Hand-over after today's visit.

The customer supplies handling units to builders of loading gantries and palletising cells. They need a heavy-duty two-jaw pneumatic parallel gripper for castings and crates of widely varying width, 400 a year. The machine builders add their own fingers, valves and switches, so it must suit what they already use.

**Duty**
- Each jaw travels 100 mm. The jaws move in step and centre the work within 0.15 mm.
- At 6 bar, each jaw gives 1,371 N closing and 1,233 N opening, at 167 and 154 mm/s, with fingers of up to 0.9 kg each.
- It holds 28 kg at rest at 6 bar, with friction of 0.2 and a safety factor of 2.
- One jaw withstands a static 9,000 N pulling straight out of the gripper.
- Jaw play square to the travel is at most 0.05 mm at 20 °C.

**Surroundings**
- Indoors, 5 to 60 °C. Air at 3 to 8 bar, ISO 8573-1 class 7:4:4.
- Their end users ban copper alloys and PTFE.
- At most 300 x 175 x 145 mm over everything, and 16 kg without fingers.

**Must fit**
- Fingers: three M10 screws in line at 22 mm pitch, with 15 H8 centring recesses at the outer two.
- Machine plate: four screws in line, 50 and 100 mm either side of the middle, M10 from the jaw side or M12 from behind, with 15 H8 centring recesses at the outer two.
- Air: G1/8 to ISO 228, from one long side or through the mounting face.
- Position sensing: their size 8 T-slot magnetic switches, 24 V.

**Money**
They will pay about €2,200 each, so our works cost has to stay under €1,100.

**Our side**
We are a mid-sized maker of automation components. We have machining, grinding, gear cutting and assembly, and regular suppliers for castings, forgings, extrusions, sheet metal, sintered parts, plastic and rubber mouldings, heat treatment, coatings and catalogue parts.

# The design

I start with force. The guides and seals will take a share, because the piston pushes well below the fingers. If I lose about a quarter, 1,371 N at the jaw needs some 1,830 N at the piston. A 63 mm bore gives 0.6 MPa x 3,117 mm² = 1,870 N; a 50 mm bore gives only 1,178 N. At 8 bar the 63 mm piston gives 2,494 N, and I size the drive parts for that.

**Fitting two 100 mm strokes into 300 mm**

One large cylinder driving both jaws would need twice the area, so an 89 mm bore. That adds 26 mm of height and takes the gripper past 145 mm. Two cylinders end to end need 2 x 122 mm of bore, 2 x 14 mm of gland wall and about 31 mm of cap room. That is 303 mm before a rod has moved.

So the cylinders lie side by side and point opposite ways, each with its jaw above it. Each bore ends 2 mm past the middle, and the other half of its lane is a pocket for the upright driver that joins rod to jaw. The block comes to 271 x 154 x 120 mm with the lanes 78.5 mm apart. Two 80 mm bores with the same walls would be 188 mm wide, which is too much.

The bores lie at height 43 and the jaw slots start at 83.5, leaving 9 mm between them. Each jaw is 148 mm long and stays in its slot over its whole length at both ends of travel.

For guides I compare bought rail and carriage sets with jaws that slide directly in T-slots. The cost aim decides for the slots. The finger seats lie 40.5 mm outward of the jaw's middle, so under 9,000 N the narrower shoulder land bears over about 99 mm and peaks at 2 x 4,500 N / (99 x 3.9 mm) = 23 MPa. The housing lips are 14 mm thick and bend there at 91 N/mm x 6.2 mm / (14²/6) = 17 MPa. With the jaws closed, the pinion chamber interrupts the inner lip under the finger, and both figures rise. Hardened, ground steel on hard-anodised aluminium needs no bronze or PTFE. Each jaw is ground to its measured slot, leaving 0.04 mm of play.

The price of this layout is the offset. With the grip taken at the jaw's top face, 1,870 N x 78.5 mm = 147 N m. Over two thirds of the jaw's length that puts about 1.5 kN on each end of the guide. At a friction of 0.12 this costs about 360 N, and I allow 90 N for seals. The work sits midway between the lanes, so the grip also twists each jaw sideways: 1,371 N x 39.25 mm = 54 N m, or another 130 N of friction. About 1,290 N is left, which is too little. Long fingers will reduce it further, so the customer must say how long they are.

The offset also sizes the driver. At the lower jaw screw, 49.5 mm above the rod, the bending moment is 2,494 N x 49.5 mm = 123 N m. The section through that counterbore sees about 360 MPa, so I use quenched and tempered 42CrMo4, nickel plated; mild steel would yield.

Two M10 screws hold driver to jaw. When the jaws close, the driver pries about its top edge. The upper screw alone would need about 18.5 kN, against a preload of 35 N m / (0.2 x 10 mm) = 17.5 kN. With the second screw 18 mm lower, the worst-loaded one sees about 6 kN. The holes in jaw and rod are cleared to 10.5 mm for their first 10 mm, so that each short screw has length to stretch.

**Keeping the jaws in step**

A centring lever swinging 45° each way would need 71 mm arms to move 100 mm, and at mid-stroke would reach out beyond the jaw slots. A pinion between two racks needs a 46 mm chamber. It has module 1.5, 26 teeth and a width of 16 mm, and the racks are cut into the jaws' feet.

Each jaw has its own piston, so the teeth work hard only when one jaw meets the work first. Then 2,494 N / (16 x 1.5 x 0.35) gives about 300 MPa at the root, which calls for case-hardened 16MnCr5 in pinion and jaws.

Both meshes push the shaft the same way, with 5.0 kN in all. It stands 22 mm deep in the block, and its bending stress at the chamber floor is about 60 MPa. A force fit must hold it, at least 0.020 mm tight at 20 °C. Aluminium outgrows steel by 0.0095 mm at 60 °C, so about 0.01 mm remains. The cover screws into the shaft, so everything there depends on that fit.

**Air inside a solid block**

At 400 a year a die-casting die is hard to pay off, and a casting could leak through its pores. I saw the housing from a solid 6061-T6 extrusion with rough T-slots, then mill, drill, hone and hard anodise it. Steel or iron would break the 16 kg limit.

The closing port feeds a 9 mm duct along the far lower edge. It is drilled 126 mm from each end, 14 diameters, within reach of a long twist drill. Slanted feeds lead from it to the cap chambers. The opening port enters one rod chamber, and a fork drilled through a base port joins the two. The closing side has a similar fork. Both circuits therefore also reach the mounting face, where spare G1/8 plugs sit 0.5 mm below the surface. A short plugged drilling between the side ports carries no flow.

The tight spot is the opening port's 3.2 mm way. While closing it exhausts both rod chambers: 2 x 2,803 mm² x 167 mm/s / 8.04 mm² = 116 m/s. The speeds need a test.

Pistons and rods are turned from 303 stainless steel, which lets the magnet rings' field through to the switches in the three side grooves. Acetal bands and bushes guide them. Moulded nitrile pads take the stops; about 3.3 kg at 167 mm/s is only 0.046 J, so shock absorbers would be wasted. Turned aluminium caps sit on a cone behind a standard circlip. Seals, O-rings, magnets, screws and plugs are bought. One end face also has four M6 threads.

**Assembly and service**

Plugs and pinion shaft go in first, then rod seals and bushes. Each piston is built with its rod on the bench and pushed in from its cap end. The jaw slides in, and the driver comes along its pocket from the other end and is screwed to both. The caps follow. With both jaws against their open stops, the pinion drops into mesh and the cover and grease screw close it. For a new rod seal, the cap is taken off, the driver unscrewed, the piston drawn out and the bush lifted with circlip pliers.

There are no cables inside. The user's hoses and switch leads stay on the fixed block.

**Check against the brief**

- Travel: met, 100 mm a jaw.
- Grip and opening force: missed by about 6% on my estimate, with 1,290 and 1,150 N. Before release the bores must grow from 63 mm to 70 mm, for 0.6 MPa x 3,848 mm² = 2,309 N against the (1,371 + 130 + 90) N / (1 - 360 / 1,870) = 1,970 N needed; 65 mm would leave nothing for friction above 0.12. Seals, air ways, block and drive parts must be worked out to suit, and both forces tested. The model still has the 63 mm bores and the parts sized for them.
- 28 kg at rest: follows from the grip (2 x 0.2 x 1,371 N / 2 = 274 N), so missed with it: 1,290 N holds 26 kg.
- Speeds, with 0.9 kg fingers: to be tested.
- Static 9,000 N: to be tested. Stresses are low with the jaws open, but with them closed the pinion chamber interrupts the lip under the finger. That case must be worked out first.
- Play: 0.04 mm in the guide at 20 °C, against 0.05 mm; whether the slot and grinding tolerances fit into the last 0.01 mm must be worked out. It grows to 0.052 mm at 60 °C.
- Centring: to be tested. Two meshes with 0.03 mm of backlash and 0.05 mm at the journal give 0.08 mm, and about 0.11 mm with jaw side play at 60 °C. Pitch errors of the unground teeth come on top and must fit into the 0.04 mm left of 0.15 mm.
- Size: met, 271 x 154 x 127.5 mm over the centring sleeves, against 300 x 175 x 145 mm. With 70 mm bores and the same walls it grows to 168 mm wide and 134.5 mm high, still inside the limits.
- Mass: 13.8 kg with 63 mm bores. The larger block adds 271 x (168 x 127 - 154 x 120) mm³ of aluminium, or 2.1 kg less what the wider bores take out, so the 16 kg limit must be checked again.
- 3 to 8 bar and air class: at 8 bar with 63 mm bores the driver's 360 MPa is under its yield of about 750 MPa; static strength of the rest, and of all parts for 70 mm, to be worked out; fatigue, and running at 3 bar and on class 7:4:4 air, to be tested.
- 5 to 60 °C: the shaft keeps about 0.01 mm of its fit, but its hold under 6.2 kN, the load with 70 mm bores at 8 bar, must be worked out before release; seals and sliding to be tested.
- No copper alloys or PTFE: met in the listed materials; I order grease, thread sealant and threadlocker free of both.
- Finger, plate, air and switch interfaces: met as drawn, with M10 at 22 mm pitch, M10 or M12 at 50 and 100 mm from the middle, 15 H8 recesses, G1/8 in one long side and the base, and size 8 grooves.
- Works cost: not costed; it must be, against €1,100, before release. The extrusion, direct slides, drilled air ways and catalogue seals serve it.

The grip goes with the air, and a valve up the line can't trap it when a hose bursts. So the manual calls for the user's piloted check valves, with a hand vent, right at the gripper's ports. The holding time must be tested.

Some weak spots stay open. Slots and pockets have no wipers, so grit can get in; wipers or covers must be added. Jaws are matched to their slots and pinions to their jaws, so neither swaps freely; I have to ask the customer whether spares fitted at our works would do.

design.py (build123d, millimetres) builds the pieces and their assembly, and ends with product, the parts list, where each made piece names the folder of its shop programs. Its other words: bodies: what moves as one, the first standing still; joins: how the copies of a body hold; joints: a tree, each at 0 in the pose drawn; flexible: thin and springy; stops: copies that meet at the end of a range; couples: gears, screws, belts and cables; order: each copy with the way it comes from, and how far; show: about six seconds of the product at work; stands: false if it is held, hung or bolted down; mounted: what a wall, door or bench holds; carries: the load of its use; yearly: how many are made in a year; spec: the ratings, loads, sizes and flows of such a product; drives: what moves each axis; tools: tool points with their payload.

FILE: design.py
"""Long-stroke pneumatic parallel gripper: two 63 mm pistons, 100 mm a jaw, rack-and-pinion coupling."""
from math import acos, cos, isclose, pi, radians, sin, sqrt, tan

from build123d import *


# Lane A is the near one, with its cylinder at +x. Lane B is lane A turned half a turn about z.
# Heights count from the base; places along a lane count from the middle toward its cap.
STROKE = 100
LEAD_IN = 0.5
EDGE_BREAK = 0.3
REAM_STOCK, REAM_ROOM = 0.2, 0.6
DRILL_POINT, JIG_POINT = 140, 118

# Block
LENGTH, WIDTH, HEIGHT = 271, 154, 120
END_BOW, CORNER_R, TOP_EDGE_R = 500, 1.5, 1
LANE_PITCH = 78.5
LANE = LANE_PITCH / 2
NECK_W, SLOT_W = 24.5, 43.5
SLOT_FLOOR, SLOT_ROOF = 83.5, 106
POCKET_FLOOR = 30.5
POCKET_END, POCKET_R = -16, 10.5

# Threads: major diameter, pitch, tap drill
M5, M6, M10 = (5, 0.8, 4.2), (6, 1, 5), (10, 1.5, 8.5)
M12 = (12, 1.75, 10.5)  # class 7H, so that its core is also the fine clearance hole of ISO 273 for M10
M10_FINE = (10, 1, 9)
G18 = (9.728, 0.907, 8.8)  # G1/8 to ISO 228

# Centring sleeves, size 15, in H8 seats
SLEEVE_D, SLEEVE_BORE, SLEEVE_L = 15, 12.4, 6
SLEEVE_SEAT = SLEEVE_L / 2
SLEEVE_PLAY = 0.02  # h8: a sleeve slips into the jaw and into the user's finger or plate

# Mounting holes: M10 from above or M12 from below
MOUNT_PITCH = 50
MOUNT_XS = [k * MOUNT_PITCH for k in (-2, -1, 1, 2)]
MOUNT_BORE_D = 17
MOUNT_BORE_DEPTH, MOUNT_THREAD = 50, 24

# Cylinder. Mouth, cap seat and bore step down by ramps, and each seal is smaller than the edges that it passes:
# the O-ring (64.7) clears the circlip's groove, and the piston seal (63.8) clears the feed hole in the cap seat.
BORE, MOUTH, AXIS_Z = 63, 65, 43
CAP_SEAT_D, BORE_RAMP_AT, RAMP_ANGLE = 64, 116, 15
ANODIC_ROOM = 0.05  # the bores are cut so much larger; the layer takes back 0.03 and leaves them in H8
CAP_FACE, BOSS_D, BOSS_H, BOSS_CHAMFER = 126, 45, 5.5, 1
CLIP_T, CLIP_BACK, CLIP_TIP, CLIP_LUG, CLIP_EYE = 2.5, 5.8, 2.8, 7.6, 3  # circlip 65 x 2.5 to DIN 472
CLIP_GAP, CLIP_TURN = 11, -7  # pliers close the gap until the ring passes the mouth
CLIP_GROOVE_D, CLIP_GROOVE_W = 68, 2.65  # its groove, to DIN 472
CLIP_WALL = CAP_FACE + CLIP_GROOVE_W
CAP_RIM, CAP_PLAY = 6, 0.1
CAP_HOLLOW_D, CAP_HOLLOW = 20, 8.5  # room for the piston screw
CAP_SEAL = (60, 2)  # bore and cord
CAP_GROOVE_D, CAP_GROOVE_W, CAP_GROOVE_AT = 60.7, 2.7, 1.2
CAP_SEAT = CAP_FACE - CAP_RIM
CAP_RAMP_L = (MOUTH - CAP_SEAT_D) / 2 / tan(radians(RAMP_ANGLE))
BORE_RAMP_L = (CAP_SEAT_D - BORE) / 2 / tan(radians(RAMP_ANGLE))
CAP_D = MOUTH - CAP_PLAY - 2 * EDGE_BREAK * tan(radians(RAMP_ANGLE))

# Piston
PISTON_D, PISTON_L = 62.5, 20
PISTON_STEP_D, PISTON_STEP, PISTON_LAND = 56, 2.5, 1.5  # the steps let the air in at both ends
BAND_W, BAND_T, BAND_PLAY, BAND_SLIT = 5, 1.5, 0.08, 2
MAGNET_BORE, MAGNET_W, MAGNET_SLIT = 53, 3, 0.5
SEAL_GROOVE_D, SEAL_GROOVE_W, SEAL_W, SEAL_SQUEEZE = 53, 4.5, 3.8, 0.4
PAD_D, PAD_BORE, PAD_T, PAD_FLANGE_D, PAD_FLANGE_T = 39.6, 24, 3, 41.6, 1.1
PAD_RECESS, PAD_LIP_D, PAD_LIP, PAD_GROOVE_D = 2, 40, 0.8, 42  # the pad's flange snaps under the lip
PISTON_PILOT = 11
PAD_PROUD = PAD_T - PAD_RECESS
PISTON_AT = CAP_SEAT - PAD_PROUD - PISTON_L
BORE_FLOOR = PISTON_AT - PAD_PROUD - STROKE
BAND_AT = PISTON_STEP + PISTON_LAND
MAGNET_AT = BAND_AT + (BAND_W - MAGNET_W) / 2
SEAL_AT = BAND_AT + BAND_W + PISTON_LAND
BAND_BORE = BORE - 2 * BAND_T

# Rod and its gland in the dividing wall
ROD_D, ROD_PLAY, ROD_HOLE, ROD_LEAD = 20, 0.05, 23, 1
ROD_SEAL_D, ROD_SEAL_W, ROD_SEAL_ROOM, ROD_SEAL_SQUEEZE = 28, 5, 5.5, 0.3
WIPER_D, WIPER_L = 22.8, 3  # the seal's wiper lip reaches through the rod hole into the pocket
BUSH_D, BUSH_SEAT, BUSH_L, BUSH_PLAY, BUSH_SLIT = 32, 6, 5.8, 0.05, 3
BEAD_D, BEAD_W, BEAD_RAMP = 32.8, 2, 1.4  # the bush's catch
BUSH_EYE, BUSH_EYES = 2.5, [(12.2, way * 4.5) for way in (1, -1)]  # for circlip pliers
BEAD_GROOVE_D, BEAD_GROOVE_W = 33, 2.2
ROD_ORING = (17, 1.5)  # bore and cord
ROD_GROOVE_D, ROD_GROOVE_W, ROD_GROOVE_FROM_END = 17.6, 2.1, 4
BUSH_AT = BORE_FLOOR - BUSH_SEAT
ROD_SEAL_AT = BUSH_AT - ROD_SEAL_ROOM

# Jaw
JAW_L, JAW_INNER, JAW_TOP = 148, -16.5, 121.5
GUIDE_PLAY = 0.07  # the anodic layer leaves 0.04; each jaw is ground to its measured slot
SEAT_CENTRE, SEAT_PITCH = 98, 22
FINGER_THREAD = 20
SEAT_ROOT_R = 0.5  # keeps the seats from cracking in the quench; the sleeve's chamfer clears it
RELIEF_D, RELIEF_OUT = 2, 0.6  # grinding relief at the root of the neck
JAW_NECK = NECK_W - GUIDE_PLAY
JAW_BOTTOM = SLOT_FLOOR + GUIDE_PLAY / 2
JAW_H, FOOT_H = JAW_TOP - JAW_BOTTOM, SLOT_ROOF - SLOT_FLOOR - GUIDE_PLAY
SEAT_XS = [SEAT_CENTRE + k * SEAT_PITCH for k in (-1, 0, 1)]

# Driver and its ISO 4762 M10 screws, 35 N m with threadlocker
DRIVER_W, DRIVER_T = 23.5, 16.5
HEAD_D, HEAD_H, HEAD_BORE, SCREW_HOLE = 16, 10, 17, 11
UPPER_SCREW_Z = 110.5
LOWER_SCREW_Z = 92.5
SCREW_L, SCREW_THREAD, DRIVER_PILOT = 30, 30, 2
SCREW_RELIEF_D, SCREW_RELIEF = 10.5, 10  # clearance before the threads in jaw and rod: each screw stretches over 1.3 diameters or more
LEG_RELIEF = 1  # keeps the driver off the pocket's end while the pad is squeezed
SCREW_ZS = [UPPER_SCREW_Z, LOWER_SCREW_Z]
HEAD_AT = JAW_INNER - DRIVER_T + HEAD_H
ROD_AT = JAW_INNER - LEG_RELIEF - DRIVER_PILOT
LEG_TOP = SLOT_FLOOR + LEG_RELIEF - AXIS_Z
ROD_L = PISTON_AT + PISTON_PILOT - ROD_AT

# Rack and pinion
MODULE, TEETH, PRESSURE_ANGLE = 1.5, 26, 20
BACKLASH = 0.03  # of one mesh; it all comes off the pinion, which is graded over rolls and picked to suit its two jaws
PINION_W, HUB_D, HUB_H, PINION_FLOAT = 16, 28, 0.9, 0.15
RACK_GAPS = range(-3, 25)  # counted from the tooth that faces the pinion when the jaw is open
RACK_LAND, RACK_RELIEF = 17.5, 0.5  # beyond the land, sole and shoulder are stepped back, so that no tooth touches the guide
SHAFT_D, SHAFT_SEAT, PINION_PLAY = 20, 22, 0.05
SHAFT_TIGHT = 0.054  # force fit H7/u6 to ISO 286: it alone holds shaft, pinion and cover in the aluminium, also at 60 C
SHAFT_VENT = 3  # lets the air out of the blind seat
PITCH_R, PITCH = MODULE * TEETH / 2, pi * MODULE
RACK_LINE = LANE - PITCH_R
RACK_ROOT, RACK_TIP = RACK_LINE - 1.25 * MODULE, RACK_LINE + MODULE
FOOT_W = 2 * RACK_TIP
RACK_XS = [(k + 0.5) * PITCH - JAW_INNER for k in RACK_GAPS]
RACK_END = RACK_XS[-1] + PITCH / 2
PINION_L = PINION_W + 2 * HUB_H
CHAMBER_FLOOR = SLOT_ROOF - PINION_L - 2 * PINION_FLOAT
SHAFT_AT = CHAMBER_FLOOR - SHAFT_SEAT
SHAFT_L = SLOT_ROOF - SHAFT_AT

# Pinion cover, 10 N m, and grease screw; both take threadlocker
CHAMBER_D, COVER_PLAY, COVER_SUNK = 46, 0.1, 0.5
SPANNER_PITCH, SPANNER_D = 25, 3.3
COVER_HUB_D, COVER_RELIEF = 30, 0.5  # only the hub reaches down to the shaft; the rim stays clear of the racks
SPANNER_DEPTH, STUD_L, STUD_RELIEF_D, STUD_RELIEF_W, SHAFT_THREAD = 6, 14, 7.8, 3, 16
COVER_T = HEIGHT - COVER_SUNK - SLOT_ROOF
GREASE_X = -28
GREASE_GROOVE_D, GREASE_GROOVE_Z, GREASE_GROOVE_W = 58, 100, 4  # feeds the teeth and both guides
GREASE_THREAD, GREASE_SCREW_L = 8, 6

# T-grooves for size 8 proximity switches
GROOVE_MOUTH, GROOVE_W, GROOVE_DEPTH, GROOVE_LIP = 5.1, 6.5, 4.5, 1.5
GROOVE_START, GROOVE_ENTRY_D, GROOVE_OFF_AXIS = -55, 7, 15
GROOVES = [(1, AXIS_Z - GROOVE_OFF_AXIS), (-1, AXIS_Z - GROOVE_OFF_AXIS), (-1, AXIS_Z + GROOVE_OFF_AXIS)]  # lane, height

# Air ways
DUCT_D = M10_FINE[2]
DUCT_Y, DUCT_Z = 65, 11
DUCT_END, DUCT_THREAD, DUCT_PLUG_L = 5.3, 8.5, 6  # the drills' points break into the lower port, behind its thread
WAY_D = 3.2  # the drillings that enter the cylinders
CLOSE_PORT_Z, OPEN_PORT_Z = 13, 73  # both ports are in the middle of the far side
PORT_THREAD, PORT_DEPTHS = 8, (14, 11)  # lower and upper port
RECESS_D, RECESS, BASE_PORT_DEPTH = 15, 3, 14  # a spare port's plug seals on the floor of a recess, 0.5 below the base
PORT_PLUG_D, PORT_PLUG_HEAD, PORT_PLUG_L = 14, 2.5, 6
CROSS_PLUG, FEED_PLUG = (4, 4), (6, 5.5)  # ball expanders: diameter, length
PLUG_TIGHT, PLUG_SUNK = 0.04, 0.3  # as set
FEED_X, FEED_MOUTH = 120, 118  # where a feed starts on the far side, and where its air enters the cap seat
FEED_D = 5.3  # the long feed is under 14 diameters deep
FEEDS = [(1, 10, 14, 72, 73), (-1, 7, 20, 24, 19)]  # lane, height of the start, rise in degrees, length to the fork (A) or cap seat (B), depth at FEED_D
BASE_PORT_XS = [FEED_MOUTH, 0]  # close and open, on the centreline; two drillings fork from the floor of each
FORK_ANGLE = 90 - DRILL_POINT / 2  # each leg starts square to the cone that the port's drill leaves
FORK_Z, FORK_L = 9, 40  # the height at which the legs' axes cross, and their length from the base
CROSS_DEPTH = 8  # the plugged drilling between the ports ends in bore B: no drill here reaches on through the web, so a fork joins the bores
OPEN_WAY_END = 44  # the upper port's drilling runs into the crown of the bore of lane B

# Tapped holes for the stroke reducer, in the +x end
REDUCER_HOLES = [(-65, 74.5), (65, 74.5), (0, 87.5), (0, 29.5)]  # y, height
REDUCER_THREAD = 9

BASE_Z = SLEEVE_L - SLEEVE_SEAT  # two sleeves in the base reach into the user's plate


def end_x(y):
    """Where the bowed end face lies, y from the centreline."""
    return LENGTH / 2 - END_BOW + sqrt(END_BOW**2 - y**2)


def core_depth(thread, depth):
    """A blind thread is drilled two and a half pitches deeper."""
    return depth + 2.5 * thread[1]


def drilled(d, start, depth, point=DRILL_POINT):
    return [(d / 2, start), (d / 2, depth), (0, depth + d / 2 / tan(radians(point / 2)))]


def reamed(d, depth):
    return [(d / 2, 0), (d / 2, depth), *drilled(d - REAM_STOCK, depth, depth + REAM_ROOM)]


def tapped(thread, start, depth, core=None):
    d, _, drill = thread
    return [(d / 2, start), (d / 2, depth), *drilled(drill, depth, core or core_depth(thread, depth))]


def seat(d, depth, lead=EDGE_BREAK):
    return [(d / 2 + lead, 0), (d / 2, lead), (d / 2, depth)]


def relieved_thread():
    """The clearance hole and the thread behind it, for a socket screw."""
    return drilled(SCREW_RELIEF_D, 0, SCREW_RELIEF), tapped(M10, 0, SCREW_THREAD)


def half_section(points):
    """A turned outline, given as (radius, z)."""
    with BuildSketch(Plane.XZ) as section:
        Polygon(*points, align=None)
    return section.sketch


def hole(at, into, outline, above=2):
    """The room of a stepped hole, given as (radius, depth); it starts above the face, to clear a slope."""
    floor = [(0, outline[-1][1])] if outline[-1][0] else []
    with BuildPart() as room:
        revolve(half_section([(0, outline[0][1] - above), (outline[0][0], outline[0][1] - above), *outline, *floor]), Axis.Z)
    return Plane(origin=at, z_dir=into).location * room.part


def feed_line(lane, height, rise, length):
    """Start and direction of the drilling that leads from the far side, through the duct, toward a cap chamber."""
    start = Vector(lane * FEED_X, WIDTH / 2, height)
    way = Vector(lane * (FEED_MOUTH - FEED_X) / length, -cos(radians(rise)), sin(radians(rise)))
    return start, way.normalized()


def fork_line(x, lane):
    """Start in the base and direction of the drilling that leans from a base port toward a lane."""
    lean = lane * radians(FORK_ANGLE)
    return Vector(x, FORK_Z * tan(lean), 0), Vector(0, -sin(lean), cos(lean))


def feed_seat(rise):
    """Depth of a feed plug's seat: the plug lies wholly below the side face."""
    return FEED_PLUG[1] + PLUG_SUNK + FEED_PLUG[0] / 2 * tan(radians(rise))


def t_section(neck, foot, bottom, shoulder, top):
    """Corners of a T that stands on its foot, as (y, z)."""
    half = [(foot / 2, bottom), (foot / 2, shoulder), (neck / 2, shoulder), (neck / 2, top)]
    return half + [(-y, z) for y, z in reversed(half)]


def make_housing():
    side, corner = WIDTH / 2, end_x(WIDTH / 2)
    with BuildPart() as housing:
        with BuildSketch() as plan:
            with BuildLine():
                for lane in (1, -1):
                    Line((-lane * corner, -lane * side), (lane * corner, -lane * side))
                    ThreePointArc((lane * corner, -side), (lane * LENGTH / 2, 0), (lane * corner, side))
            make_face()
            fillet(plan.vertices(), CORNER_R)
        extrude(amount=HEIGHT)
        fillet(housing.edges().group_by(Axis.Z)[-1], TOP_EDGE_R)

        # Guides
        with BuildSketch(Plane.YZ):
            with Locations((-LANE, 0), (LANE, 0)):
                Polygon(*t_section(NECK_W, SLOT_W, SLOT_FLOOR, SLOT_ROOF, HEIGHT + 1), align=None)
                Polygon((0, HEIGHT - EDGE_BREAK - NECK_W / 2), (NECK_W / 2 + EDGE_BREAK + 1, HEIGHT + 1), (-NECK_W / 2 - EDGE_BREAK - 1, HEIGHT + 1), align=None)
        extrude(amount=LENGTH, both=True, mode=Mode.SUBTRACT)

        for lane in (1, -1):
            # Driver pocket; its end is squared out for the driver
            with BuildSketch(Plane.XY.offset(POCKET_FLOOR)):
                with Locations((lane * (POCKET_END - LENGTH / 2), -lane * LANE)):
                    RectangleRounded(LENGTH, NECK_W, POCKET_R)
            extrude(amount=SLOT_FLOOR - POCKET_FLOOR, mode=Mode.SUBTRACT)
            with BuildSketch(Plane.YZ.offset(lane * POCKET_END)):
                with Locations((-lane * LANE, (POCKET_FLOOR + SLOT_ROOF) / 2)):
                    RectangleRounded(NECK_W, SLOT_ROOF - POCKET_FLOOR, POCKET_R)
            extrude(amount=-lane * POCKET_R, mode=Mode.SUBTRACT)

            # Cylinder: circlip groove, ramp, cap seat, ramp, bore, bush seat, seal seat and rod hole
            steps = [(MOUTH, LENGTH / 2), (MOUTH, CLIP_WALL), (CLIP_GROOVE_D, CLIP_WALL), (CLIP_GROOVE_D, CAP_FACE),
                     (MOUTH, CAP_FACE), (CAP_SEAT_D, CAP_FACE - CAP_RAMP_L), (CAP_SEAT_D, BORE_RAMP_AT), (BORE, BORE_RAMP_AT - BORE_RAMP_L), (BORE, BORE_FLOOR),
                     (BUSH_D + 2 * LEAD_IN, BORE_FLOOR), (BUSH_D, BORE_FLOOR - LEAD_IN),
                     (BUSH_D, BUSH_AT + BEAD_GROOVE_W), (BEAD_GROOVE_D, BUSH_AT + BEAD_GROOVE_W), (BEAD_GROOVE_D, BUSH_AT),
                     (ROD_SEAL_D + 2 * LEAD_IN, BUSH_AT), (ROD_SEAL_D, BUSH_AT - LEAD_IN), (ROD_SEAL_D, ROD_SEAL_AT)]
            steps = [(d + ANODIC_ROOM, x) for d, x in steps] + [(ROD_HOLE, ROD_SEAL_AT), (ROD_HOLE, POCKET_END - POCKET_R / 2)]
            add(hole((0, -lane * LANE, AXIS_Z), (-lane, 0, 0), [(d / 2, -x) for d, x in steps]), mode=Mode.SUBTRACT)

        # Pinion chamber, shaft seat and grease way
        chamber, groove = HEIGHT - CHAMBER_FLOOR, HEIGHT - GREASE_GROOVE_Z
        add(hole((0, 0, HEIGHT), (0, 0, -1), seat(CHAMBER_D, chamber)), mode=Mode.SUBTRACT)
        add(hole((0, 0, CHAMBER_FLOOR), (0, 0, -1), seat(SHAFT_D, SHAFT_SEAT, LEAD_IN)), mode=Mode.SUBTRACT)
        with Locations((0, 0, GREASE_GROOVE_Z + GREASE_GROOVE_W / 2)):
            Cylinder(GREASE_GROOVE_D / 2, GREASE_GROOVE_W, mode=Mode.SUBTRACT)
        add(hole((GREASE_X, 0, HEIGHT), (0, 0, -1), tapped(M5, 0, GREASE_THREAD, groove - GREASE_GROOVE_W / 2)), mode=Mode.SUBTRACT)

        # Mounting holes
        for x in MOUNT_XS:
            add(hole((x, 0, HEIGHT), (0, 0, -1), seat(MOUNT_BORE_D, MOUNT_BORE_DEPTH)), mode=Mode.SUBTRACT)
            add(hole((x, 0, 0), (0, 0, 1), seat(SLEEVE_D, SLEEVE_SEAT) + tapped(M12, SLEEVE_SEAT, MOUNT_THREAD, HEIGHT - MOUNT_BORE_DEPTH + 1)), mode=Mode.SUBTRACT)
        for y, z in REDUCER_HOLES:
            add(hole((end_x(y), y, z), (-1, 0, 0), tapped(M6, 0, REDUCER_THREAD)), mode=Mode.SUBTRACT)

        # Switch grooves, each with a round entry
        for lane, z in GROOVES:
            start = Plane((lane * GROOVE_START, -lane * side, z), x_dir=(0, 0, 1), z_dir=(lane, 0, 0))
            with BuildSketch(start):
                Polygon(*t_section(GROOVE_MOUTH, GROOVE_W, -GROOVE_DEPTH, -GROOVE_LIP, 1), align=None)
            extrude(amount=LENGTH, mode=Mode.SUBTRACT)
            add(hole(start.origin, (0, lane, 0), [(GROOVE_ENTRY_D / 2, 0), (GROOVE_ENTRY_D / 2, GROOVE_DEPTH)]), mode=Mode.SUBTRACT)

        # Closing circuit: lower port, duct, and a feed for each cap chamber; the short one narrows into its cap seat, the long one ends in a fork
        half_duct = [(M10_FINE[0] / 2, 0), (M10_FINE[0] / 2, DUCT_THREAD), *drilled(DUCT_D, DUCT_THREAD, end_x(DUCT_Y) - DUCT_END, JIG_POINT)]
        for lane, height, rise, length, step in FEEDS:
            add(hole((lane * end_x(DUCT_Y), DUCT_Y, DUCT_Z), (-lane, 0, 0), half_duct), mode=Mode.SUBTRACT)
            start, way = feed_line(lane, height, rise, length)
            seat_floor = [(FEED_PLUG[0] / 2, 0), (FEED_PLUG[0] / 2, feed_seat(rise))]
            for outline in (seat_floor, drilled(FEED_D, 0, step, JIG_POINT)):
                add(hole(start, way, outline, above=FEED_D), mode=Mode.SUBTRACT)
            if step < length:
                add(hole(start, way, drilled(WAY_D, 0, length + WAY_D, JIG_POINT)), mode=Mode.SUBTRACT)

        # Opening circuit: the upper port's way and the plugged drilling, both into rod chamber B
        add(hole((0, side, OPEN_PORT_Z), (0, -1, 0), drilled(WAY_D, 0, side - OPEN_WAY_END)), mode=Mode.SUBTRACT)
        for outline in (reamed(CROSS_PLUG[0], CROSS_PLUG[1] + PLUG_SUNK), drilled(WAY_D, 0, CROSS_DEPTH, JIG_POINT)):
            add(hole((0, side, AXIS_Z), (0, -1, 0), outline), mode=Mode.SUBTRACT)

        # G1/8 ports
        for z, depth in zip((CLOSE_PORT_Z, OPEN_PORT_Z), PORT_DEPTHS):
            add(hole((0, side, z), (0, -1, 0), tapped(G18, 0, PORT_THREAD, depth)), mode=Mode.SUBTRACT)
        spare_port = [(RECESS_D / 2, 0), (RECESS_D / 2, RECESS), *tapped(G18, RECESS, RECESS + PORT_THREAD, BASE_PORT_DEPTH)]
        for x in BASE_PORT_XS:
            add(hole((x, 0, 0), (0, 0, 1), spare_port), mode=Mode.SUBTRACT)
            # Its fork joins the long feed to cap chamber A, or one rod chamber to the other
            for lane in (1, -1):
                add(hole(*fork_line(x, lane), drilled(WAY_D, 0, FORK_L, JIG_POINT)), mode=Mode.SUBTRACT)
    return housing.part


def make_jaw():
    """Origin under the middle of the inner end; the rack looks toward +y."""
    flank = tan(radians(PRESSURE_ANGLE))
    half_gap = [(PITCH / 4 + (y - RACK_LINE) * flank, y) for y in (RACK_ROOT, RACK_TIP)]
    with BuildPart() as jaw:
        with BuildSketch(Plane.YZ):
            Polygon(*t_section(JAW_NECK, FOOT_W, 0, FOOT_H, JAW_H), align=None)
        extrude(amount=JAW_L)
        chamfer(jaw.edges().filter_by(Plane.YZ), LEAD_IN)
        long_edges = jaw.edges().filter_by(Axis.X).group_by(Axis.Z)
        chamfer(long_edges[0] + long_edges[-1], EDGE_BREAK)
        with BuildSketch(Plane.YZ):
            for way in (1, -1):
                root_y, root_z = JAW_NECK / 2 + RELIEF_OUT, FOOT_H + RELIEF_OUT
                SlotCenterPoint((way * (root_y + RELIEF_D), root_z + RELIEF_D), (way * root_y, root_z), RELIEF_D)
        extrude(amount=JAW_L, mode=Mode.SUBTRACT)

        # Rack, on a band that lies below both sliding faces
        with BuildSketch(Plane.YZ):
            with Locations((RACK_LAND, 0), (RACK_LAND, FOOT_H)):
                Rectangle(FOOT_W / 2, 2 * RACK_RELIEF, align=(Align.MIN, Align.CENTER))
        extrude(amount=JAW_L, mode=Mode.SUBTRACT)
        with BuildSketch():
            with Locations(*[(x, 0) for x in RACK_XS]):
                Polygon(*half_gap, *[(-x, y) for x, y in reversed(half_gap)], align=None)
        extrude(amount=FOOT_H, mode=Mode.SUBTRACT)

        # Finger seats and the driver's screws
        for x in SEAT_XS:
            add(hole((x - JAW_INNER, 0, JAW_H), (0, 0, -1), seat(SLEEVE_D, SLEEVE_SEAT) + tapped(M10, SLEEVE_SEAT, FINGER_THREAD)), mode=Mode.SUBTRACT)
        seat_edges = jaw.edges().filter_by(GeomType.CIRCLE).filter_by(lambda edge: isclose(edge.radius, SLEEVE_D / 2))
        fillet(seat_edges.group_by(Axis.Z)[0], SEAT_ROOT_R)
        for z in SCREW_ZS:
            for outline in relieved_thread():
                add(hole((0, 0, z - JAW_BOTTOM), (1, 0, 0), outline), mode=Mode.SUBTRACT)
    return jaw.part


def make_driver():
    """Origin on the rod's axis, in the plane that meets the jaw; y points to the jaw, z to the screws' heads."""
    top = JAW_TOP - AXIS_Z
    with BuildPart() as driver:
        with BuildSketch() as outline:
            Circle(DRIVER_W / 2)
            Rectangle(DRIVER_W, top, align=(Align.CENTER, Align.MIN))
            fillet(outline.vertices().group_by(Axis.Y)[-1], LEAD_IN)
        extrude(amount=DRIVER_T)
        with BuildSketch(Plane.YZ):
            with Locations((LEG_TOP, LEG_RELIEF)):
                RectangleRounded(top, DRIVER_T, LEG_RELIEF, align=Align.MAX)
        extrude(amount=DRIVER_W, both=True, mode=Mode.SUBTRACT)
        with Locations(*[(0, z - AXIS_Z, DRIVER_T) for z in (AXIS_Z, *SCREW_ZS)]):
            CounterBoreHole(SCREW_HOLE / 2, HEAD_BORE / 2, HEAD_H)
        add(hole((0, 0, LEG_RELIEF), (0, 0, 1), seat(ROD_D, DRIVER_PILOT)), mode=Mode.SUBTRACT)
    return driver.part


def groove(outer_d, root_d, at, width):
    return [(outer_d / 2, at), (root_d / 2, at), (root_d / 2, at + width), (outer_d / 2, at + width)]


def make_piston():
    """Origin in the face on the rod side."""
    rim, step, far = PISTON_D / 2, PISTON_STEP_D / 2, PISTON_L - PISTON_STEP
    recess = [(PAD_LIP_D / 2, 0), (PAD_LIP_D / 2, PAD_LIP), (PAD_GROOVE_D / 2, PAD_LIP), (PAD_GROOVE_D / 2, PAD_RECESS)]
    band = groove(PISTON_D, BAND_BORE, BAND_AT, BAND_W)
    outline = [(step - LEAD_IN, 0), (step, LEAD_IN), (step, PISTON_STEP), (rim - EDGE_BREAK, PISTON_STEP), (rim, PISTON_STEP + EDGE_BREAK),
               *band[:2], *groove(BAND_BORE, MAGNET_BORE, MAGNET_AT, MAGNET_W), *band[2:], *groove(PISTON_D, SEAL_GROOVE_D, SEAL_AT, SEAL_GROOVE_W),
               (rim, far - EDGE_BREAK), (rim - EDGE_BREAK, far), (step, far), (step, PISTON_L - LEAD_IN), (step - LEAD_IN, PISTON_L),
               *[(r, PISTON_L - z) for r, z in recess], (SCREW_HOLE / 2, PISTON_L - PAD_RECESS), (SCREW_HOLE / 2, PISTON_PILOT),
               (ROD_D / 2, PISTON_PILOT), (ROD_D / 2, PAD_RECESS + ROD_LEAD), (ROD_D / 2 + LEAD_IN, PAD_RECESS), *recess[::-1]]
    with BuildPart() as piston:
        revolve(half_section(outline), Axis.Z)
    return piston.part


def make_piston_rod():
    """Origin in the end that meets the driver."""
    r = (ROD_D - ROD_PLAY) / 2
    outline = [(0, 0), (r - LEAD_IN, 0), (r, ROD_LEAD), *groove(2 * r, ROD_GROOVE_D, ROD_L - ROD_GROOVE_FROM_END - ROD_GROOVE_W, ROD_GROOVE_W),
               (r, ROD_L - ROD_LEAD), (r - LEAD_IN, ROD_L), (0, ROD_L)]
    with BuildPart() as rod:
        revolve(half_section(outline), Axis.Z)
        for z, way in ((0, 1), (ROD_L, -1)):
            for steps in relieved_thread():
                add(hole((0, 0, z), (0, 0, way), steps), mode=Mode.SUBTRACT)
    return rod.part


def make_cylinder_cap():
    """Origin in the face that stops the piston; its cone seats on the outer ramp."""
    spigot, rim, boss, top = (CAP_SEAT_D - CAP_PLAY) / 2, CAP_D / 2, BOSS_D / 2, CAP_RIM + BOSS_H
    outline = [(CAP_HOLLOW_D / 2, 0), (spigot - EDGE_BREAK, 0), (spigot, EDGE_BREAK), *groove(2 * spigot, CAP_GROOVE_D, CAP_GROOVE_AT, CAP_GROOVE_W),
               (spigot, CAP_RIM - CAP_RAMP_L), (rim, CAP_RIM - EDGE_BREAK), (rim, CAP_RIM), (boss, CAP_RIM), (boss, top - BOSS_CHAMFER), (boss - BOSS_CHAMFER, top),
               (0, top), (0, CAP_HOLLOW), (CAP_HOLLOW_D / 2, CAP_HOLLOW)]
    with BuildPart() as cap:
        revolve(half_section(outline), Axis.Z)
    return cap.part


def ring_section(d, bore, length, edge=0):
    """A ring on z = 0, with a chamfer on its outer edges."""
    a, b = d / 2, bore / 2
    corners = [(b, 0), (a - edge, 0), (a, edge), (a, length - edge), (a - edge, length), (b, length)]
    return half_section(list(dict.fromkeys(corners)))


def make_rod_bush():
    """The slit lets its bead snap into the groove, and lets air reach the seal's lips; the rod then keeps it spread.
    With the rod out, pliers in its two eyes close it and lift it out, and the seal is pushed after it from the pocket."""
    bore, outer = (ROD_D + BUSH_PLAY) / 2, (BUSH_D - BUSH_PLAY) / 2
    outline = [(bore + LEAD_IN, 0), (outer - LEAD_IN, 0), (BEAD_D / 2, BEAD_RAMP), (BEAD_D / 2, BEAD_W), (outer, BEAD_W), (outer, BUSH_L),
               (bore + LEAD_IN, BUSH_L), (bore, BUSH_L - LEAD_IN), (bore, LEAD_IN)]
    with BuildPart() as bush:
        revolve(half_section(outline), Axis.Z)
        Box(BUSH_D, BUSH_SLIT, 3 * BUSH_L, align=(Align.MIN, Align.CENTER, Align.CENTER), mode=Mode.SUBTRACT)
        with Locations(*BUSH_EYES):
            Hole(BUSH_EYE / 2)
    return bush.part


def make_wear_band():
    with BuildPart() as band:
        revolve(ring_section(BORE - BAND_PLAY, BAND_BORE, BAND_W - BAND_PLAY), Axis.Z)
        Box(BORE, BAND_SLIT, 2 * BAND_W, align=(Align.MIN, Align.CENTER, Align.CENTER), mode=Mode.SUBTRACT)
    return band.part


def make_end_pad():
    """Origin under the flange."""
    bore, body, flange = PAD_BORE / 2, PAD_D / 2, PAD_FLANGE_D / 2
    with BuildPart() as pad:
        revolve(half_section([(bore, 0), (flange - EDGE_BREAK, 0), (flange, PAD_FLANGE_T), (body, PAD_FLANGE_T), (body - EDGE_BREAK, PAD_T), (bore - EDGE_BREAK, PAD_T)]), Axis.Z)
    return pad.part


def make_centring_sleeve():
    with BuildPart() as sleeve:
        revolve(ring_section(SLEEVE_D - SLEEVE_PLAY, SLEEVE_BORE, SLEEVE_L, LEAD_IN), Axis.Z)
    return sleeve.part


def pinion_teeth():
    """Involute teeth, the first on +x."""
    base, root, tip = PITCH_R * cos(radians(PRESSURE_ANGLE)), PITCH_R - 1.25 * MODULE, PITCH_R + MODULE

    def roll(r):
        return tan(acos(base / r)) - acos(base / r)

    def at(r, angle):
        return (r * cos(angle), r * sin(angle))

    radii = [base + (tip - base) * (k / 5) ** 1.5 for k in range(6)]
    flank = [(r, (PITCH / 2 - BACKLASH) / 2 / PITCH_R + roll(PITCH_R) - roll(r)) for r in radii]
    step, foot = 2 * pi / TEETH, flank[0][1] + 0.2 * MODULE / root
    with BuildSketch() as teeth:
        with BuildLine():
            for middle in (k * step for k in range(TEETH)):
                for way in (1, -1):
                    Spline(*[at(r, middle + way * angle) for r, angle in flank])
                    TangentArc(at(base, middle + way * flank[0][1]), at(root, middle + way * foot), tangent=at(-1, middle + way * flank[0][1]))
                ThreePointArc(at(tip, middle - flank[-1][1]), at(tip, middle), at(tip, middle + flank[-1][1]))
                ThreePointArc(at(root, middle + foot), at(root, middle + step / 2), at(root, middle + step - foot))
        make_face()
    return teeth.sketch


def make_pinion():
    with BuildPart() as pinion:
        extrude(Pos(0, 0, HUB_H) * pinion_teeth(), amount=PINION_W, dir=(0, 0, 1))
        Cylinder(HUB_D / 2, PINION_L, align=(Align.CENTER, Align.CENTER, Align.MIN))
        for z, way in ((0, 1), (PINION_L, -1)):
            add(hole((0, 0, z), (0, 0, way), seat(SHAFT_D, PINION_L / 2, LEAD_IN)), mode=Mode.SUBTRACT)
    return pinion.part


def make_pinion_shaft():
    """The lower half is pressed into the housing; the pinion runs on the upper."""
    tight, journal = (SHAFT_D + SHAFT_TIGHT) / 2, (SHAFT_D - PINION_PLAY) / 2
    outline = [(0, 0), (tight - LEAD_IN, 0), (tight, ROD_LEAD), (tight, SHAFT_SEAT - LEAD_IN), (journal, SHAFT_SEAT - LEAD_IN),
               (journal, SHAFT_L - LEAD_IN), (journal - LEAD_IN, SHAFT_L), (0, SHAFT_L)]
    with BuildPart() as shaft:
        revolve(half_section(outline), Axis.Z)
        add(hole((0, 0, SHAFT_L), (0, 0, -1), tapped(M10, 0, SHAFT_THREAD)), mode=Mode.SUBTRACT)
        Hole(SHAFT_VENT / 2)
    return shaft.part


def make_pinion_cover():
    """Origin in the face that bears on the shaft; the M10 stud points down."""
    rim, stud, neck = (CHAMBER_D - COVER_PLAY) / 2, M10[0] / 2, STUD_RELIEF_D / 2
    outline = [(0, -STUD_L), (stud - ROD_LEAD, -STUD_L), (stud, ROD_LEAD - STUD_L), (stud, -STUD_RELIEF_W), (neck, -STUD_RELIEF_W), (neck, 0),
               (COVER_HUB_D / 2, 0), (COVER_HUB_D / 2 + COVER_RELIEF, COVER_RELIEF), (rim - LEAD_IN, COVER_RELIEF), (rim, COVER_RELIEF + LEAD_IN),
               (rim, COVER_T - EDGE_BREAK), (rim - EDGE_BREAK, COVER_T), (0, COVER_T)]
    with BuildPart() as cover:
        revolve(half_section(outline), Axis.Z)
        for way in (1, -1):
            add(hole((0, way * SPANNER_PITCH / 2, COVER_T), (0, 0, -1), drilled(SPANNER_D, 0, SPANNER_DEPTH, JIG_POINT)), mode=Mode.SUBTRACT)
    return cover.part


# Standard parts; seals are drawn as they are before they are squeezed

def make_socket_screw():
    """ISO 4762, with an 8 mm socket."""
    with BuildPart() as screw:
        revolve(half_section([(0, -SCREW_L), (4.4, -SCREW_L), (M10[0] / 2, 0.6 - SCREW_L), (M10[0] / 2, 0), (HEAD_D / 2, 0),
                              (HEAD_D / 2, HEAD_H - 1), (HEAD_D / 2 - 1, HEAD_H), (0, HEAD_H)]), Axis.Z)
        with BuildSketch(Plane.XY.offset(HEAD_H)):
            RegularPolygon(8 / 2, 6, major_radius=False)
        extrude(amount=-5.5, mode=Mode.SUBTRACT)
    return screw.part


def headless_screw(d, length, key):
    with BuildPart() as screw:
        revolve(half_section([(0, -length), (d / 2 - 0.6, -length), (d / 2, 0.6 - length), (d / 2, 0), (0, 0)]), Axis.Z)
        with BuildSketch():
            RegularPolygon(key / 2, 6, major_radius=False)
        extrude(amount=-length / 2, mode=Mode.SUBTRACT)
    return screw.part


def make_grease_screw():
    return headless_screw(M5[0], GREASE_SCREW_L, 2.5)


def make_duct_plug():
    return headless_screw(M10_FINE[0], DUCT_PLUG_L, 5)


def make_port_plug():
    """Parallel G1/8; origin under the collar, which carries the seal."""
    shank, collar = G18[0] / 2, PORT_PLUG_D / 2
    with BuildPart() as plug:
        revolve(half_section([(0, -PORT_PLUG_L), (shank - 0.6, -PORT_PLUG_L), (shank, 0.6 - PORT_PLUG_L), (shank, 0), (collar, 0),
                              (collar, PORT_PLUG_HEAD - EDGE_BREAK), (collar - EDGE_BREAK, PORT_PLUG_HEAD), (0, PORT_PLUG_HEAD)]), Axis.Z)
        with BuildSketch(Plane.XY.offset(PORT_PLUG_HEAD)):
            RegularPolygon(5 / 2, 6, major_radius=False)
        extrude(amount=-4, mode=Mode.SUBTRACT)
    return plug.part


def ball_expander(d, length):
    """A sleeve, closed at its foot, that its ball has spread; origin in the middle of its mouth."""
    with BuildPart() as plug:
        Cylinder((d + PLUG_TIGHT) / 2, length, align=(Align.CENTER, Align.CENTER, Align.MAX))
        Hole(0.36 * d, 0.45 * d)
        with Locations((0, 0, -0.45 * d)):
            Sphere(0.4 * d)
    return plug.part


def make_cross_plug():
    return ball_expander(*CROSS_PLUG)


def make_feed_plug():
    return ball_expander(*FEED_PLUG)


def o_ring(bore, cord):
    with BuildPart() as ring:
        Torus((bore + cord) / 2, cord / 2)
    return ring.part


def make_cap_o_ring():
    return o_ring(*CAP_SEAL)


def make_rod_o_ring():
    return o_ring(*ROD_ORING)


def make_circlip():
    """As it sits in its groove; its lugs are on -x."""
    eye_r, eye_y = (CLIP_GROOVE_D - CLIP_LUG) / 2 - EDGE_BREAK, (CLIP_GAP + CLIP_LUG) / 2
    with BuildPart() as clip:
        with BuildSketch():
            Circle(CLIP_GROOVE_D / 2)
            with Locations(((CLIP_TIP - CLIP_BACK) / 2, 0)):
                Circle((CLIP_GROOVE_D - CLIP_BACK - CLIP_TIP) / 2, mode=Mode.SUBTRACT)
            Rectangle(MOUTH, 2 * eye_y, align=(Align.MAX, Align.CENTER), mode=Mode.SUBTRACT)
            with Locations(*[(-sqrt(eye_r**2 - eye_y**2), way * eye_y) for way in (1, -1)]):
                Circle(CLIP_LUG / 2)
                Circle(CLIP_EYE / 2, mode=Mode.SUBTRACT)
        extrude(amount=CLIP_T)
    return clip.part


def make_piston_seal():
    """Double-acting, with a waist between its foot and its running bead."""
    foot, bead, half = SEAL_GROOVE_D / 2, BORE / 2 + SEAL_SQUEEZE, SEAL_W / 2
    side = [(foot, half - 0.4), (foot + 0.4, half), (foot + 1.5, half), ((foot + bead) / 2, half - 0.7), (bead - 1.8, half), (bead - 0.9, half - 0.2), (bead, 0.6)]
    with BuildPart() as seal:
        revolve(half_section(side + [(r, -z) for r, z in reversed(side)]), Axis.Z)
    return seal.part


def make_rod_seal():
    """A U-cup whose lips look toward the pressure, +z, with a wiper lip on its heel that scrapes the rod as it comes in."""
    inner, outer, lip = ROD_D / 2, ROD_SEAL_D / 2, ROD_SEAL_SQUEEZE
    middle, edge = (inner + outer) / 2, ROD_SEAL_W - 1
    wiper = [(inner, 0), (inner + lip, -WIPER_L / 3), (inner - lip, -WIPER_L), (inner + lip, -WIPER_L), (WIPER_D / 2, -WIPER_L / 3), (WIPER_D / 2, 0)]
    with BuildPart() as seal:
        revolve(half_section([*wiper, (outer, 0), (outer + lip, edge), (outer - 0.6, ROD_SEAL_W), (middle + 0.6, ROD_SEAL_W), (middle, ROD_SEAL_W / 2),
                              (middle - 0.6, ROD_SEAL_W), (inner + 0.6, ROD_SEAL_W), (inner - lip, edge)]), Axis.Z)
    return seal.part


def make_magnet_ring():
    """Split, so that it opens over the piston; the wear band shuts it in."""
    with BuildPart() as magnet:
        revolve(ring_section(BAND_BORE, MAGNET_BORE, MAGNET_W), Axis.Z)
        Box(BORE, MAGNET_SLIT, 3 * MAGNET_W, align=(Align.MAX, Align.CENTER, Align.CENTER), mode=Mode.SUBTRACT)
    return magnet.part


# Places in the product
BLOCK = Location((0, 0, BASE_Z))
LANES = [BLOCK, BLOCK * Rot(0, 0, 180)]


def on_axis(x, z=AXIS_Z, way=1):
    """In lane A, with the piece's z toward the cap, or away from it."""
    return Location((x, -LANE, z), (0, way * 90, 0))


def sunk(at, into, depth):
    """A plug whose mouth lies so deep in its hole."""
    return BLOCK * Plane(Vector(at) + Vector(into) * depth, z_dir=-Vector(into)).location

if __name__ == "__main__":
    housing, jaw, driver, piston, piston_rod = make_housing(), make_jaw(), make_driver(), make_piston(), make_piston_rod()
    cylinder_cap, rod_bush, wear_band, end_pad = make_cylinder_cap(), make_rod_bush(), make_wear_band(), make_end_pad()
    pinion, pinion_shaft, pinion_cover, centring_sleeve = make_pinion(), make_pinion_shaft(), make_pinion_cover(), make_centring_sleeve()
    socket_screw, grease_screw = make_socket_screw(), make_grease_screw()
    port_plug, duct_plug, cross_plug, feed_plug = make_port_plug(), make_duct_plug(), make_cross_plug(), make_feed_plug()
    cap_o_ring, rod_o_ring, circlip = make_cap_o_ring(), make_rod_o_ring(), make_circlip()
    piston_seal, rod_seal, magnet_ring = make_piston_seal(), make_rod_seal(), make_magnet_ring()

    driver_place = Plane((JAW_INNER, -LANE, AXIS_Z), x_dir=(0, -1, 0), z_dir=(-1, 0, 0)).location
    screw_places = [on_axis(PISTON_AT + PISTON_L - PAD_RECESS), *[on_axis(HEAD_AT, z, -1) for z in (AXIS_Z, *SCREW_ZS)]]
    pad_places = [on_axis(PISTON_AT + PAD_RECESS, way=-1), on_axis(PISTON_AT + PISTON_L - PAD_RECESS)]
    sleeve_places = [*[Location((x, -LANE, JAW_TOP - SLEEVE_SEAT)) for x in SEAT_XS[::2]], Location((MOUNT_XS[-1], 0, -BASE_Z))]
    duct_mouths = [((lane * end_x(DUCT_Y + M10_FINE[0] / 2), DUCT_Y, DUCT_Z), (-lane, 0, 0)) for lane in (1, -1)]

    assembly = Compound(children=[
        BLOCK * housing,  # Housing-1
        *[lane * Location((JAW_INNER, -LANE, JAW_BOTTOM)) * jaw for lane in LANES],  # Jaw
        *[lane * driver_place * driver for lane in LANES],  # Driver
        *[lane * on_axis(ROD_AT) * piston_rod for lane in LANES],  # Piston rod
        *[lane * on_axis(PISTON_AT) * piston for lane in LANES],  # Piston
        *[lane * place * socket_screw for lane in LANES for place in screw_places],  # Socket screw
        *[lane * place * end_pad for lane in LANES for place in pad_places],  # End pad
        *[lane * on_axis(PISTON_AT + MAGNET_AT) * magnet_ring for lane in LANES],  # Magnet ring
        *[lane * on_axis(PISTON_AT + BAND_AT + BAND_PLAY / 2) * wear_band for lane in LANES],  # Wear band
        *[lane * on_axis(PISTON_AT + SEAL_AT + SEAL_GROOVE_W / 2) * piston_seal for lane in LANES],  # Piston seal
        *[lane * on_axis(ROD_AT + ROD_L - ROD_GROOVE_FROM_END - ROD_GROOVE_W / 2) * rod_o_ring for lane in LANES],  # Rod O-ring
        *[lane * on_axis(ROD_SEAL_AT) * rod_seal for lane in LANES],  # Rod seal
        *[lane * on_axis(BUSH_AT) * rod_bush for lane in LANES],  # Rod bush
        *[lane * on_axis(CAP_SEAT) * cylinder_cap for lane in LANES],  # Cylinder cap
        *[lane * on_axis(CAP_SEAT + CAP_GROOVE_AT + CAP_GROOVE_W / 2) * cap_o_ring for lane in LANES],  # Cap O-ring
        *[lane * on_axis(CAP_FACE) * Rot(0, 0, CLIP_TURN) * circlip for lane in LANES],  # Circlip
        *[lane * place * centring_sleeve for lane in LANES for place in sleeve_places],  # Centring sleeve
        BLOCK * Location((0, 0, SHAFT_AT)) * pinion_shaft,  # Pinion shaft-1
        BLOCK * Location((0, 0, CHAMBER_FLOOR + PINION_FLOAT)) * pinion,  # Pinion-1
        BLOCK * Location((0, 0, SLOT_ROOF)) * pinion_cover,  # Pinion cover-1
        BLOCK * Location((GREASE_X, 0, HEIGHT - PLUG_SUNK)) * grease_screw,  # Grease screw-1
        *[sunk(at, into, PLUG_SUNK) * duct_plug for at, into in duct_mouths],  # Duct plug
        sunk((0, WIDTH / 2, AXIS_Z), (0, -1, 0), PLUG_SUNK) * cross_plug,  # Cross plug-1
        *[sunk(*feed_line(lane, z, rise, length), feed_seat(rise) - FEED_PLUG[1]) * feed_plug for lane, z, rise, length, _ in FEEDS],  # Feed plug
        *[sunk((x, 0, 0), (0, 0, 1), RECESS) * port_plug for x in BASE_PORT_XS],  # Port plug
    ])


def copies(name, lane, each=1):
    """The copies of a piece in lane 1 (A) or 2 (B)."""
    return [f"{name}-{(lane - 1) * each + k + 1}" for k in range(each)]


def moving_copies(n):
    return [*[f"{name}-{n}" for name in ("Jaw", "Driver", "Piston rod", "Piston", "Magnet ring", "Wear band", "Piston seal", "Rod O-ring")],
            *copies("Socket screw", n, 4), *copies("End pad", n, 2), *copies("Centring sleeve", n, 3)[:2]]


def lane_joins(n):
    return [*[[sleeve, seat_in, "rests"] for sleeve, seat_in in zip(copies("Centring sleeve", n, 3), (f"Jaw-{n}", f"Jaw-{n}", "Housing-1"))],
            *[[pad, f"Piston-{n}", "snap"] for pad in copies("End pad", n, 2)], [f"Rod bush-{n}", "Housing-1", "snap"]]


def put(names, way, travel):
    return {"put": [names] if isinstance(names, str) else names, "from": list(way), "travel": travel}


def lane_steps(n, lane):
    cap_end, open_end = (lane, 0, 0), (-lane, 0, 0)
    screws, pads = copies("Socket screw", n, 4), copies("End pad", n, 2)
    return [
        put(f"Rod seal-{n}", cap_end, 160), put(f"Rod bush-{n}", cap_end, 160),
        {"group": f"rod {n}", "steps": [{"put": [f"Piston rod-{n}"]}, put(f"Rod O-ring-{n}", cap_end, 15)]},
        {"group": f"piston {n}", "steps": [
            {"put": [f"Piston-{n}"]}, put(f"Magnet ring-{n}", open_end, 15), put(f"Wear band-{n}", open_end, 15), put(f"Piston seal-{n}", cap_end, 15),
            put(pads[0], open_end, 10), put(pads[1], cap_end, 10), put(f"@rod {n}", open_end, 20), put(screws[0], cap_end, 35)]},
        put(f"@piston {n}", cap_end, 165),
        put(f"Jaw-{n}", cap_end, 160), put(f"Driver-{n}", open_end, 125), put(screws[1:], open_end, 145),
        {"group": f"cap {n}", "steps": [{"put": [f"Cylinder cap-{n}"]}, put(f"Cap O-ring-{n}", open_end, 10)]},
        put(f"@cap {n}", cap_end, 25), put(f"Circlip-{n}", cap_end, 15),
    ]


def thread(size, start, end, male=False):
    return {"male": male, "d": size[0], "pitch": size[1], "from": start, "to": end}


def air_way(port_z, x, lane):
    return {"of": "air", "bar": MOST_BAR, "bore": 3, "in": [0, WIDTH / 2 - 2, BASE_Z + port_z],
            "out": [lane * x, -lane * LANE, BASE_Z + AXIS_Z + (PISTON_STEP_D + BORE) / 4]}


UP, DOWN = (0, 0, 1), (0, 0, -1)
JAWS = [("jaw A", 1, 1), ("jaw B", 2, -1)]  # joint, copy number, lane
BASE_SLEEVES = [copies("Centring sleeve", n, 3)[2] for n in (1, 2)]
RATED_BAR, MOST_BAR = 6, 8
GRIP_N, JAW_SPEED, JAW_LOAD_N = 1371, 167, 9000
PISTON_N = round(RATED_BAR / 10 * pi * BORE**2 / 4)
MM_A_DEGREE = radians(PITCH_R)

# Supply: compressed air, 3 to 8 bar, from the user's 5/2 valve; 0.62 l swept to close, 0.56 l to open.
#   Close: lower G1/8 port, duct, short feed to cap chamber B, long feed and fork to cap chamber A. Open: upper G1/8 port, rod chamber B, fork, rod chamber A.
#   No rail, cable or board: the user's 24 V switches lie in the T-grooves and read the pistons' magnets.
product = {
    "name": "Long-stroke pneumatic parallel gripper, size 63, 2 x 100 mm",
    "yearly": 400,
    "pieces": {
        "Housing": {"folder": "housing", "material": "aluminium 6061-T6", "finish": "anodised aluminium"},
        "Jaw": {"folder": "jaw", "material": "case-hardening steel 16MnCr5", "finish": "blackened steel"},
        "Driver": {"folder": "driver", "material": "alloy steel 42CrMo4", "finish": "nickel-plated steel"},
        "Piston rod": {"folder": "piston_rod", "material": "stainless steel 303", "finish": "stainless steel"},
        "Piston": {"folder": "piston", "material": "stainless steel 303", "finish": "stainless steel"},
        "Cylinder cap": {"folder": "cylinder_cap", "material": "aluminium 6061-T6", "finish": "anodised aluminium"},
        "Rod bush": {"folder": "rod_bush", "material": "acetal (POM)", "finish": "white plastic"},
        "Wear band": {"folder": "wear_band", "material": "acetal (POM)", "finish": "white plastic", "flexible": True},
        "End pad": {"folder": "end_pad", "material": "rubber NBR", "finish": "black rubber"},
        "Pinion": {"folder": "pinion", "material": "case-hardening steel 16MnCr5", "finish": "steel"},
        "Pinion shaft": {"folder": "pinion_shaft", "material": "alloy steel 42CrMo4", "finish": "steel"},
        "Pinion cover": {"folder": "pinion_cover", "material": "stainless steel 303", "finish": "stainless steel",
                         "threads": [thread(M10, [0, 0, -STUD_RELIEF_W], [0, 0, -STUD_L], male=True)]},
        "Centring sleeve": {"folder": "centring_sleeve", "material": "stainless steel 303", "finish": "stainless steel"},
        "Socket screw": {"bought": f"ISO4762 M10x{SCREW_L}", "finish": "zinc steel"},
        "Grease screw": {"bought": f"ISO4026 M5x{GREASE_SCREW_L}", "finish": "zinc steel"},
        "Port plug": {"bought": "hexagon socket blanking plug G1/8 with collar and captive NBR seal", "material": "steel", "finish": "zinc steel", "grams": 6,
                      "threads": [thread(G18, [0, 0, 0], [0, 0, -PORT_PLUG_L], male=True)]},
        "Duct plug": {"bought": "hexagon socket screw plug M10 x 1 x 6, parallel, coated with PTFE-free locking thread sealant", "material": "steel", "finish": "zinc steel", "grams": 3,
                      "threads": [thread(M10_FINE, [0, 0, 0], [0, 0, -DUCT_PLUG_L], male=True)]},
        "Cross plug": {"bought": "ball expander sealing plug 4 x 4", "material": "stainless steel", "finish": "stainless steel", "grams": 0.3},
        "Feed plug": {"bought": "ball expander sealing plug 6 x 5.5", "material": "stainless steel", "finish": "stainless steel", "grams": 1},
        "Circlip": {"bought": "circlip for bores DIN 472 65 x 2.5", "material": "spring steel", "finish": "steel", "grams": 18, "flexible": True},
        "Cap O-ring": {"bought": "ORING {}x{}".format(*CAP_SEAL), "material": "rubber NBR"},
        "Rod O-ring": {"bought": "ORING {}x{}".format(*ROD_ORING), "material": "rubber NBR"},
        "Piston seal": {"bought": "double-acting pneumatic piston seal 63 x 53, NBR", "material": "rubber NBR", "finish": "black rubber", "grams": 4},
        "Rod seal": {"bought": "pneumatic rod seal with wiper lip 20 x 28 x 5 / 8, NBR", "material": "rubber NBR", "finish": "black rubber", "grams": 2},
        "Magnet ring": {"bought": "split rubber-bonded piston magnet ring 60 x 53 x 3", "material": "rubber NBR", "finish": "dark grey rubber", "grams": 7},
    },
    "bodies": {"housing": ["Housing-1"], **{name: moving_copies(n) for name, n, _ in JAWS}, "pinion": ["Pinion-1"]},
    "joins": [*lane_joins(1), *lane_joins(2), ["Pinion shaft-1", "Housing-1", "press"],
              *[[plug, "Housing-1", "press"] for plug in ("Cross plug-1", *copies("Feed plug", 1, 2))]],
    "joints": [
        *[{"name": name, "type": "slide", "on": "housing", "moves": name, "at": [lane * SEAT_CENTRE, -lane * LANE, BASE_Z + SLOT_ROOF],
           "axis": [-lane, 0, 0], "range": [0, STROKE]} for name, _, lane in JAWS],
        {"name": "pinion", "type": "hinge", "on": "housing", "moves": "pinion", "at": [0, 0, BASE_Z + CHAMBER_FLOOR + PINION_L / 2], "axis": list(DOWN)},
    ],
    "couples": [{"follows": "pinion", "drive": "jaw A", "ratio": 1 / MM_A_DEGREE, "between": ["Pinion-1", "Jaw-1"]},
                {"follows": "jaw B", "drive": "pinion", "ratio": MM_A_DEGREE, "between": ["Jaw-2", "Pinion-1"]}],
    "stops": [stop for name, n, _ in JAWS for stop in (
        {"joint": name, "at": 0, "between": [copies("End pad", n, 2)[1], f"Cylinder cap-{n}"]},
        {"joint": name, "at": STROKE, "between": [copies("End pad", n, 2)[0], "Housing-1"]})],
    # The figures are the brief's for closing; for opening it asks for 1233 N and 154 mm/s
    "drives": [{"joint": name, "by": ["Housing-1", f"Piston-{n}"], "rated": GRIP_N, "peak": round(GRIP_N * MOST_BAR / RATED_BAR), "speed": JAW_SPEED, "brake": False}
               for name, n, _ in JAWS],
    "tools": [{"on": f"Jaw-{n}", "at": [lane * SEAT_CENTRE, -lane * LANE, BASE_Z + JAW_TOP], "payload_kg": 14} for _, n, lane in JAWS],
    "order": [
        {"put": ["Housing-1"]},
        put("Duct plug-1", (1, 0, 0), 15), put("Duct plug-2", (-1, 0, 0), 15), put("Cross plug-1", (0, 1, 0), 15),
        *[put(f"Feed plug-{n + 1}", -feed_line(*feed[:4])[1], 15) for n, feed in enumerate(FEEDS)],
        put(copies("Port plug", 1, 2), DOWN, 15), put("Pinion shaft-1", UP, 60),
        *lane_steps(1, 1), *lane_steps(2, -1),
        put("Pinion-1", UP, 40), put("Pinion cover-1", UP, 35), put("Grease screw-1", UP, 15),
        put([sleeve for n in (1, 2) for sleeve in copies("Centring sleeve", n, 3)[:2]], UP, 10),
        put(BASE_SLEEVES, DOWN, 10),
    ],
    "show": [{"move": {"jaw A": STROKE}, "seconds": 1.2}, {"move": {"jaw A": STROKE}, "seconds": 0.5}, {"move": {"jaw A": 0}, "seconds": 1.3},
             {"move": {"jaw A": 0.6 * STROKE}, "seconds": 1}, {"move": {"jaw A": 0.6 * STROKE}, "seconds": 1}, {"move": {"jaw A": 0}, "seconds": 1}],
    "carries": [{"on": ["Jaw-1"], "newtons": JAW_LOAD_N}],
    "stands": False,
    "mounted": ["Housing-1"],
    "spec": {
        "size": [LENGTH, WIDTH, JAW_TOP + 2 * BASE_Z], "grams": 13800,
        "mates": [["Housing-1", "G1/8"], ["Housing-1", "M12"], ["Jaw-1", "M10"], ["Jaw-2", "M10"]],
        # Each jaw has its own piston; the force crosses the pinion only while one jaw meets the work first
        "work": [{"drive": "jaw A", "by": "fluid", "out": "jaw B", "travel": STROKE, "newtons": GRIP_N, "rated": PISTON_N}],
        "loads": [{"joint": "jaw A", "newtons": round(PISTON_N * MOST_BAR / RATED_BAR)}, {"on": "Jaw-2", "newtons": JAW_LOAD_N, "way": list(UP)}, {"in": "Housing-1", "bar": MOST_BAR}],
        "flows": [air_way(port_z, x, lane) for port_z, x in ((CLOSE_PORT_Z, CAP_SEAT - PAD_PROUD), (OPEN_PORT_Z, STROKE / 2)) for lane in (1, -1)],
    },
}
